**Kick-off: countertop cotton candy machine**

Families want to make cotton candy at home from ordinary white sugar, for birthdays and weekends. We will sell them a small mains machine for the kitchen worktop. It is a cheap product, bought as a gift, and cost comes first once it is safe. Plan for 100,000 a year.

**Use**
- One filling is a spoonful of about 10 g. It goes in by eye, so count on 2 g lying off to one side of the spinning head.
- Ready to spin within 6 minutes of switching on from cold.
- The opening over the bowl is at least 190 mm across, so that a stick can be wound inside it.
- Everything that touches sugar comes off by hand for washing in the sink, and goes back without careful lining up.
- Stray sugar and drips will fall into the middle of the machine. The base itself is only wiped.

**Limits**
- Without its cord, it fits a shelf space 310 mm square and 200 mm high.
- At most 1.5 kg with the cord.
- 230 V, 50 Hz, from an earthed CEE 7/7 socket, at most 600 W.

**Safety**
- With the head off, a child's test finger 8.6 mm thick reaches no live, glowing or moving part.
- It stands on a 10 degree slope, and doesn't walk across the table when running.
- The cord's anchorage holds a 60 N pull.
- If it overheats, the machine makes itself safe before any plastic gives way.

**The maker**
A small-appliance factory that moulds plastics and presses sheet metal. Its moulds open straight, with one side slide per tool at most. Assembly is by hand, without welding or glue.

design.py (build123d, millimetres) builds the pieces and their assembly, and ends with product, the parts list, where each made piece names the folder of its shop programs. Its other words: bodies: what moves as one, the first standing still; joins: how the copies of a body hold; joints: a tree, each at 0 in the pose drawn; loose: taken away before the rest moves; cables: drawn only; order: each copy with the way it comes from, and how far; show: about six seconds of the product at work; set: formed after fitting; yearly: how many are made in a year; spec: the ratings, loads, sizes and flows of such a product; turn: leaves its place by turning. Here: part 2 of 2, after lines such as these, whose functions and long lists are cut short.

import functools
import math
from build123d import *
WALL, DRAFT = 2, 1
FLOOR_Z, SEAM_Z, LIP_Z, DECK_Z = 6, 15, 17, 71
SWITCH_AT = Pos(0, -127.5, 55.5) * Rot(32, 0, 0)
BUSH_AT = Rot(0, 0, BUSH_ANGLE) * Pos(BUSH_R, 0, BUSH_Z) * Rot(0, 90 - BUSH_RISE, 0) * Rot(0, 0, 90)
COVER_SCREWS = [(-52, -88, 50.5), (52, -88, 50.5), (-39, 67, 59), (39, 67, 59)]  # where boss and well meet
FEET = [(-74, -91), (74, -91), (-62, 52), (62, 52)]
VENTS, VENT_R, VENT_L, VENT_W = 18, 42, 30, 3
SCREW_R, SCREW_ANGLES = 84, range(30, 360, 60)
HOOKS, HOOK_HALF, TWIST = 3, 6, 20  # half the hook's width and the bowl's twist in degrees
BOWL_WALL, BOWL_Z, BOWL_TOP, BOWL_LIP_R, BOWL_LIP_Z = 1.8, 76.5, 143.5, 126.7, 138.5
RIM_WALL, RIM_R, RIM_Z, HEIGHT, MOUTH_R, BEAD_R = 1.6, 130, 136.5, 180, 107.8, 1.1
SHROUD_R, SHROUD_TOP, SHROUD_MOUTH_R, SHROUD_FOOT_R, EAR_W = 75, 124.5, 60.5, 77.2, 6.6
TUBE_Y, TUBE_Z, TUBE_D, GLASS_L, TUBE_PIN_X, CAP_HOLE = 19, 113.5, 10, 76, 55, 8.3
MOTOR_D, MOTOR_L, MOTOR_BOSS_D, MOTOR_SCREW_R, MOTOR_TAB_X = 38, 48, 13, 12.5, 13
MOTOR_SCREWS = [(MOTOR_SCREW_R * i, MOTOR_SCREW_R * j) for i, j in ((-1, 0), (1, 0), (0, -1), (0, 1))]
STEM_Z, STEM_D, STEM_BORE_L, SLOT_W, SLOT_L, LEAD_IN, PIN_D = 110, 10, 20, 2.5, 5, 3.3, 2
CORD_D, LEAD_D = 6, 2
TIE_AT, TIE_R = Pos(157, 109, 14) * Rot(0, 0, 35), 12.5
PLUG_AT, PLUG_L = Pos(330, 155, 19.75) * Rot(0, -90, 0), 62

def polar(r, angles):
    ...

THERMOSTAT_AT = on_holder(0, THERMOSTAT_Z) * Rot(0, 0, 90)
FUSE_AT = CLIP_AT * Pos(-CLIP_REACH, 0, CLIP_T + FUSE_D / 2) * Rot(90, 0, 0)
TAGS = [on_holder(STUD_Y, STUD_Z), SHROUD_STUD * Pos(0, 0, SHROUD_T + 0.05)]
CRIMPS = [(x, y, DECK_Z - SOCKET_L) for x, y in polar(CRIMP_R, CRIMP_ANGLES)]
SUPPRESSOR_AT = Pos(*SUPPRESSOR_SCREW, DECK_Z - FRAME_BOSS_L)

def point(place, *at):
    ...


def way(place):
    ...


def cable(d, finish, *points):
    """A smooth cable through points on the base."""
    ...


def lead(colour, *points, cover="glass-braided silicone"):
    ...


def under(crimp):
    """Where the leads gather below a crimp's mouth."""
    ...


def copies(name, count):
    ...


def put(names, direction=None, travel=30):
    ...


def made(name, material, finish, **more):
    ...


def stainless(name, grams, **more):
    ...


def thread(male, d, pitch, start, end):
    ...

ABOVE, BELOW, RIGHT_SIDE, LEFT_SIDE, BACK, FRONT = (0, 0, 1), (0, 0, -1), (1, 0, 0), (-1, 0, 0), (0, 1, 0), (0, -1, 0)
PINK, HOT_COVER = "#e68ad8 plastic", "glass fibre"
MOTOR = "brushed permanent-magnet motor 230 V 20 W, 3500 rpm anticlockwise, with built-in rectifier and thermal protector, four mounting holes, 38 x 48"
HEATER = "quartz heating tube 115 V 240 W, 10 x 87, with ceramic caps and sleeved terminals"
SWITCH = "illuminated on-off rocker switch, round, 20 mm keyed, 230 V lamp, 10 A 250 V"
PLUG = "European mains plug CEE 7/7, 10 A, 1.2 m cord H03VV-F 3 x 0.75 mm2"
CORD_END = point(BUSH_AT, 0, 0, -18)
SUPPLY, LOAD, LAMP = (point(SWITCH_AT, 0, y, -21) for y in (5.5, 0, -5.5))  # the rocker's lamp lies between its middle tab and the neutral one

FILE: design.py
MOTOR_N, MOTOR_EARTH, MOTOR_LIVE = ((x, y, DECK_Z - MOTOR_L - 5) for x, y in polar(MOTOR_TAB_X, (0, 90, 180)))
FUSE_IN, FUSE_OUT = sorted((point(FUSE_AT, 0, 0, z) for z in (-17, 17)), key=lambda p: p[1])
STAT_IN, STAT_OUT = (point(THERMOSTAT_AT, x, 0, 19) for x in (6, -6))

EARTH, SHROUD_EARTH = (point(place, 7, 0, 1.7) for place in TAGS)
FILTER_LIVE, FILTER_EARTH, FILTER_N = (point(SUPPRESSOR_AT, x, 0, -20) for x in (9, 17, 25))
NEUTRAL, FUSED, EARTHED = ((x, y, z - 2) for x, y, z in CRIMPS)
CORD = [(104, 35, 52), (117, 45, 55), (126, 58, 52), (130, 72, 40), (133, 85, 28), (142, 97, 21), (154, 108, 16), (162, 123, 10),
        (169, 138, 4), (179, 151, 4), (188, 164, 4), (198, 182, 4), (212, 189, 4), (227, 185, 4), (236, 172, 6), (235, 155, 9),
        (223, 142, 13), (207, 134, 16), (192, 125, 16), (177, 117, 18), (163, 107, 20), (152, 94, 22), (146, 80, 29), (143, 67, 41),
        (136, 54, 53), (122, 49, 61), (106, 54, 62), (96, 65, 54), (96, 78, 42), (102, 90, 30), (108, 100, 18), (118, 105, 9),
        (132, 109, 6), (152, 110, 9), (177, 101, 7), (194, 107, 5), (201, 123, 4), (194, 139, 5), (178, 145, 9), (163, 137, 14),
        (152, 114, 19), (141, 106, 21), (125, 105, 20), (104, 112, 11), (89, 107, 5), (81, 93, 3), (84, 77, 6), (97, 68, 10),
        (115, 70, 12), (131, 80, 10), (145, 91, 11), (159, 101, 14), (175, 109, 14), (187, 122, 10), (198, 135, 11), (211, 146, 12),
        (226, 153, 15), (242, 155, 18)]

product = {
    "name": "Cotton candy machine",
    "yearly": 100000,
    "pieces": {
        **made("Base shell", "PP V0", PINK),  # printed beside the switch: use only on a bare, smooth worktop
        **made("Bottom cover", "PP V0", PINK),
        **made("Foot", "silicone", "#b9809f rubber"),
        **made("Frame", "PBT-GF30 V0", "#43323c plastic"),
        **made("Shroud", "stainless steel 304", "stainless steel"),
        **made("Bowl", "PP", PINK),
        **made("Splash rim", "PP", "clear"),
        **made("Tube holder", "stainless steel 430", "stainless steel"),
        **made("Heater seat", "galvanised steel DX51D", "aluminium"),
        **made("Guard", "stainless steel 430", "stainless steel"),
        **made("Fan", "galvanised steel DX51D", "zinc steel"),
        **made("Drive shaft", "stainless steel 303", "stainless steel"),
        **made("Stem", "stainless steel 303", "stainless steel"),
        **made("Dish", "aluminium 3003-H14", "aluminium"),  # its underside is painted heat-proof black to take up the tubes' glow
        **made("Lid", "aluminium 3003-H14", "black paint"),  # a black PTFE non-stick coat
        "Quartz tube": {"bought": HEATER, "material": "quartz glass", "finish": "white glass", "grams": 4.7},
        "Tube caps": {"bought": HEATER, "material": "steatite ceramic", "finish": "white ceramic", "grams": 5},
        "Heating coil": {"bought": HEATER, "material": "FeCrAl resistance wire", "finish": "grey steel", "grams": 3},
        "Motor": {"bought": MOTOR, "material": "steel", "finish": "zinc steel", "grams": 180,
                  "threads": [thread(False, 3, 0.5, [x, y, 0], [x, y, -6]) for x, y in MOTOR_SCREWS]},
        "Motor shaft": {"bought": MOTOR, "material": "steel", "finish": "steel", "grams": 10},
        "Switch": {"bought": SWITCH, "material": "pa6", "finish": "black plastic", "grams": 4.6},
        "Rocker": {"bought": SWITCH, "material": "pc", "finish": "#a01428 plastic", "grams": 1.6},
        "Bushing": {"bought": "strain relief bushing, hole 12 x 10.8, round cord 6", "material": "pa6", "finish": "black plastic", "grams": 1.6},
        "Plug": {"bought": PLUG, "material": "pvc", "finish": "black plastic", "grams": 105},
        "Plug contacts": {"bought": PLUG, "material": "brass, nickel plated", "finish": "nickel", "grams": 7},
        "Thermostat": {"bought": "bimetal disc thermostat, 130 C, opens when hot, 10 A", "material": "phenolic", "finish": "black plastic", "grams": 6},
        "Thermal fuse": {"bought": "thermal fuse 192 C 10 A 250 V with crimped leads, in a glass-fibre sleeve", "material": "glass fibre", "finish": "white fabric", "grams": 2},
        "Suppressor": {"bought": "interference suppression capacitor, X2 0.1 uF + 2 x Y2 2.7 nF, 275 V, with ear and three leads", "material": "pbt", "finish": "grey plastic", "grams": 8},
        "Fuse clip": {"bought": "P-clip 5 mm, band 6 wide, bare steel, M3", "material": "steel", "finish": "zinc steel", "grams": 1},
        "Earth tag": {"bought": "bare crimp ring terminal M3, 0.5-1.5 mm2", "material": "copper", "finish": "nickel", "grams": 0.35},
        "Crimp": {"bought": "closed-end crimp connector, 4 mm2, nylon sleeve", "material": "pa6", "finish": "white plastic", "grams": 0.5},
        "Cross pin": stainless("slotted spring pin ISO 8752 2 x 10", 0.15),
        "Head rivet": {"bought": "flat head rivet DIN 7338 3 x 4, aluminium", "material": "aluminium", "finish": "aluminium", "grams": 0.13, "set": True},
        **{f"{name} washer": stainless("large washer ISO7093 M5, 15 x 1", 1.2) for name in ("Upper", "Lower")},
        "Head lock washer": stainless("spring lock washer M4, DIN 127 B, 4.1 x 7.6 x 0.9", 0.2),
        "Lock washer": stainless("spring lock washer M3, DIN 127 B, 3.1 x 6.2 x 0.8", 0.11),
        "Cap nut": {"bought": "DIN1587 M4", "finish": "stainless steel"},
        "Set screw": {"bought": "ISO4026 M3x4"},  # with a thread-locking patch
        "Motor screw": {"bought": "ISO7045 M3x6"},  # with a thread-locking patch
        **{f"{name} screw": {"bought": "TAPPING 2.9x9.5"} for name in ("Frame", "Holder", "Cover", "Suppressor")},
        **{f"{name} screw": {"bought": "ISO7045 M3x6", "finish": "stainless steel"} for name in ("Guard", "Seat", "Thermostat", "Clip", "Earth")},
        **{f"{name} nut": {"bought": "ISO4032 M3", "finish": "stainless steel"} for name in ("Clip", "Earth")},
    },
    "bodies": {
        "base": ["Base shell-1"],
        "spindle": ["Motor shaft-1", "Fan-1", "Drive shaft-1", "Set screw-1", "Cross pin-1"],
        "head": ["Stem-1", "Lower washer-1", "Dish-1", "Lid-1", *copies("Head rivet", 3), "Upper washer-1", "Head lock washer-1", "Cap nut-1"],
        "rocker": ["Rocker-1"],
    },
    "joins": [
        ["Switch-1", "Base shell-1", "snap"], ["Bushing-1", "Base shell-1", "snap"],
        *[[foot, "Bottom cover-1", "snap"] for foot in copies("Foot", len(FEET))],
        ["Bowl-1", "Frame-1", "snap"],  # a bayonet with detents, which is twisted off for washing
        ["Splash rim-1", "Bowl-1", "snap"],  # it is unclipped for washing
        *[[rivet, "Dish-1", "stake"] for rivet in copies("Head rivet", 3)],
        *[[crimp, "Frame-1", "press"] for crimp in copies("Crimp", len(CRIMPS))],
        ["Cross pin-1", "Drive shaft-1", "press"], ["Fuse clip-1", "Thermal fuse-1", "clamp"],
    ],
    "joints": [
        {"name": "spin", "type": "hinge", "on": "base", "moves": "spindle", "at": [0, 0, DECK_Z], "axis": ABOVE},
        {"name": "lift head", "type": "slide", "on": "spindle", "moves": "head", "at": [0, 0, STEM_Z], "axis": ABOVE, "range": [0, 30], "loose": True},
        {"name": "switch", "type": "hinge", "on": "base", "moves": "rocker", "at": point(SWITCH_AT, 0, 0, 0), "axis": RIGHT_SIDE, "range": [0, 20]},  # 0 is on
    ],

    "cables": [
        cable(CORD_D, "black plastic", CORD_END, point(BUSH_AT, 0, 0, -9), point(BUSH_AT, 0, 0, 0), point(BUSH_AT, 0, 0, 7), *CORD,
              point(PLUG_AT, 0, 0, PLUG_L + 10), point(PLUG_AT, 0, 0, PLUG_L)),
        cable(1.5, "black plastic", *[point(TIE_AT, a / 180 - 2, y, z) for a in range(0, 720, 45) for y, z in polar(TIE_R, [a])]),  # twist tie
        lead("brown", CORD_END, (66, 2, 34), (36, -60, 24), (6, -102, 32), SUPPLY, cover="pvc"),
        lead("brown", LOAD, (-6, -104, 27), (-44, -60, 34), (-56, -22, 50), (-55, -17, 72), (-57, -24, 82), (-55, -44, 85), (-49, -47, 84), FUSE_IN),
        lead("brown", FUSE_OUT, (-50, -2, 84), (-56, -5, 84), (-55, -12, 76), (-53, -14, 52), (-40, -34, 42), under(FUSED), FUSED),
        lead("brown", FUSED, under(FUSED), (-30, -20, 22), (-18, -3, 13), MOTOR_LIVE),
        lead("brown", FUSED, under(FUSED), (-14, -36, 32), (24, -26, 32), (50, 4, 44), (54, 11, 66), (56, 11, 79), (67, 10, 83), STAT_IN),
        lead("white", STAT_OUT, (68, -11, 94), (63, -TUBE_Y, TUBE_Z - 3), (TUBE_PIN_X, -TUBE_Y, TUBE_Z), cover=HOT_COVER),
        lead("white", (-TUBE_PIN_X, -TUBE_Y, TUBE_Z), (-61, -14, 111), (-63, 0, 108), (-61, 14, 111), (-TUBE_PIN_X, TUBE_Y, TUBE_Z), cover=HOT_COVER),
        lead("blue", (TUBE_PIN_X, TUBE_Y, TUBE_Z), (61, 18, 108), (58, 16, 86), (52, 13, 68), (48, -4, 48), (40, -30, 40), under(NEUTRAL), NEUTRAL, cover=HOT_COVER),
        lead("blue", MOTOR_N, (18, -3, 13), (30, -20, 22), under(NEUTRAL), NEUTRAL),
        lead("blue", LAMP, (4, -108, 21), (26, -66, 26), under(NEUTRAL), NEUTRAL),
        lead("blue", NEUTRAL, under(NEUTRAL), (46, -26, 36), (60, 0, 34), (70, 18, 40), CORD_END, cover="pvc"),
        lead("green", CORD_END, (68, 32, 40), (58, 46, 28), (44, 52, 22), (34, 46, 30), under(EARTHED), EARTHED, cover="pvc"),  # has the most slack
        lead("green", EARTHED, under(EARTHED), (24, 30, 22), (6, 18, 13), MOTOR_EARTH),
        lead("green", EARTHED, under(EARTHED), (44, 30, 40), (55, 19, 50), (55, 18, 74), (52, 21, 79), (47, 24, 79), EARTH),
        lead("green", EARTHED, under(EARTHED), (42, 28, 42), (52, 18, 54), (53, 17, 76), (56, 28, 84), (52, 47, 86), (30, 61, 91), (8, 70, 94), (1, 72, 92), SHROUD_EARTH),
        lead("brown", FILTER_LIVE, (-6, -54, 37), (-26, -44, 38), under(FUSED), FUSED),
        lead("blue", FILTER_N, (16, -54, 37), (29, -44, 38), under(NEUTRAL), NEUTRAL),
        lead("green", FILTER_EARTH, (8, -52, 32), (34, -16, 28), (38, 24, 34), under(EARTHED), EARTHED),
    ],

    "order": [
        {"group": "heater", "steps": [
            put("Heater seat-1"), put("Tube holder-2", LEFT_SIDE), put(["Seat screw-3", "Seat screw-4"], LEFT_SIDE),
            *[put([f"Quartz tube-{k}", f"Heating coil-{k}", f"Tube caps-{k}"], RIGHT_SIDE, 110) for k in (1, 2)],
            put("Tube holder-1", RIGHT_SIDE), put(["Seat screw-1", "Seat screw-2"], RIGHT_SIDE),
            put("Thermostat-1", RIGHT_SIDE), put(copies("Thermostat screw", 2), RIGHT_SIDE), put("Guard-1", ABOVE), put(copies("Guard screw", 2), ABOVE),
            put("Earth tag-1", RIGHT_SIDE), put("Earth screw-1", RIGHT_SIDE), put("Lock washer-2", LEFT_SIDE, 10), put("Earth nut-1", LEFT_SIDE, 10),
            put("Fuse clip-1", LEFT_SIDE), put("Thermal fuse-1", FRONT, 40), put("Clip screw-1", LEFT_SIDE),
            put("Lock washer-1", RIGHT_SIDE, 10), put("Clip nut-1", RIGHT_SIDE, 10)]},
        {"group": "pinned shaft", "steps": [put("Drive shaft-1"), put("Cross pin-1", RIGHT_SIDE)]},
        {"group": "drive", "steps": [
            put("Frame-1"), put("Suppressor-1", BELOW), put("Suppressor screw-1", BELOW),
            put(["Motor-1", "Motor shaft-1"], BELOW, 40), put(copies("Motor screw", len(MOTOR_SCREWS)), ABOVE), put("Fan-1", ABOVE),
            put("@pinned shaft", ABOVE), put("Set screw-1", RIGHT_SIDE), put("@heater", ABOVE, 70), put(copies("Holder screw", 4), ABOVE, 60)]},
        {"group": "shroud", "steps": [
            put("Shroud-1"), put("Earth screw-2", BACK), put("Earth tag-2", FRONT), put("Lock washer-3", FRONT), put("Earth nut-2", FRONT)]},
        {"group": "cover", "steps": [put("Bottom cover-1"), put(copies("Foot", len(FEET)), BELOW)]},
        {"group": "head", "steps": [
            put("Dish-1"), put("Lid-1", ABOVE), put(copies("Head rivet", 3), ABOVE), put("Lower washer-1", BELOW),
            put("Stem-1", BELOW), put("Upper washer-1", ABOVE), put("Head lock washer-1", ABOVE), put("Cap nut-1", ABOVE)]},
        put("Base shell-1"), put(["Switch-1", "Rocker-1"], way(SWITCH_AT)), put("Bushing-1", way(BUSH_AT)),
        put(["Plug-1", "Plug contacts-1"], ABOVE),  # its cord goes in together with the bushing
        put("@drive", ABOVE, 70), put("@shroud", ABOVE, 70),
        put(copies("Frame screw", len(SCREW_ANGLES)), ABOVE, 60), put(copies("Crimp", len(CRIMPS)), BELOW, 50),
        put("@cover", BELOW, 60), put(copies("Cover screw", len(COVER_SCREWS)), BELOW, 60),
        {**put("Bowl-1", ABOVE, 70), "turn": {"at": [0, 0, BOWL_Z], "axis": ABOVE, "angle": -TWIST}},
        put("Splash rim-1", ABOVE), put("@head", ABOVE, 80),
    ],
    "show": [
        {"move": {"switch": 20}, "seconds": 0.4}, {"move": {"switch": 0}, "seconds": 0.4}, {"light": True, "seconds": 0.6},
        {"move": {"spin": 2160}, "seconds": 4, "steady": True}, {"move": {"switch": 20}, "seconds": 0.4}, {"light": False, "seconds": 0.3},
    ],
    "spec": {
        "volts": 230, "watts": 500, "size": [None, None, HEIGHT], "grams": 1000,
        "hot": {**dict.fromkeys(copies("Heating coil", 2), 1000), **dict.fromkeys(copies("Quartz tube", 2), 700), "Dish-1": 185},
        "flows": [{"of": "air", "in": [VENT_R, 0, FLOOR_Z + WALL / 2], "out": [0, SHROUD_MOUTH_R - 3, SHROUD_TOP - 1], "bore": VENT_W - 1}],
        "loads": [{"on": "Bushing-1", "newtons": 60, "way": way(BUSH_AT)}],
    },
}
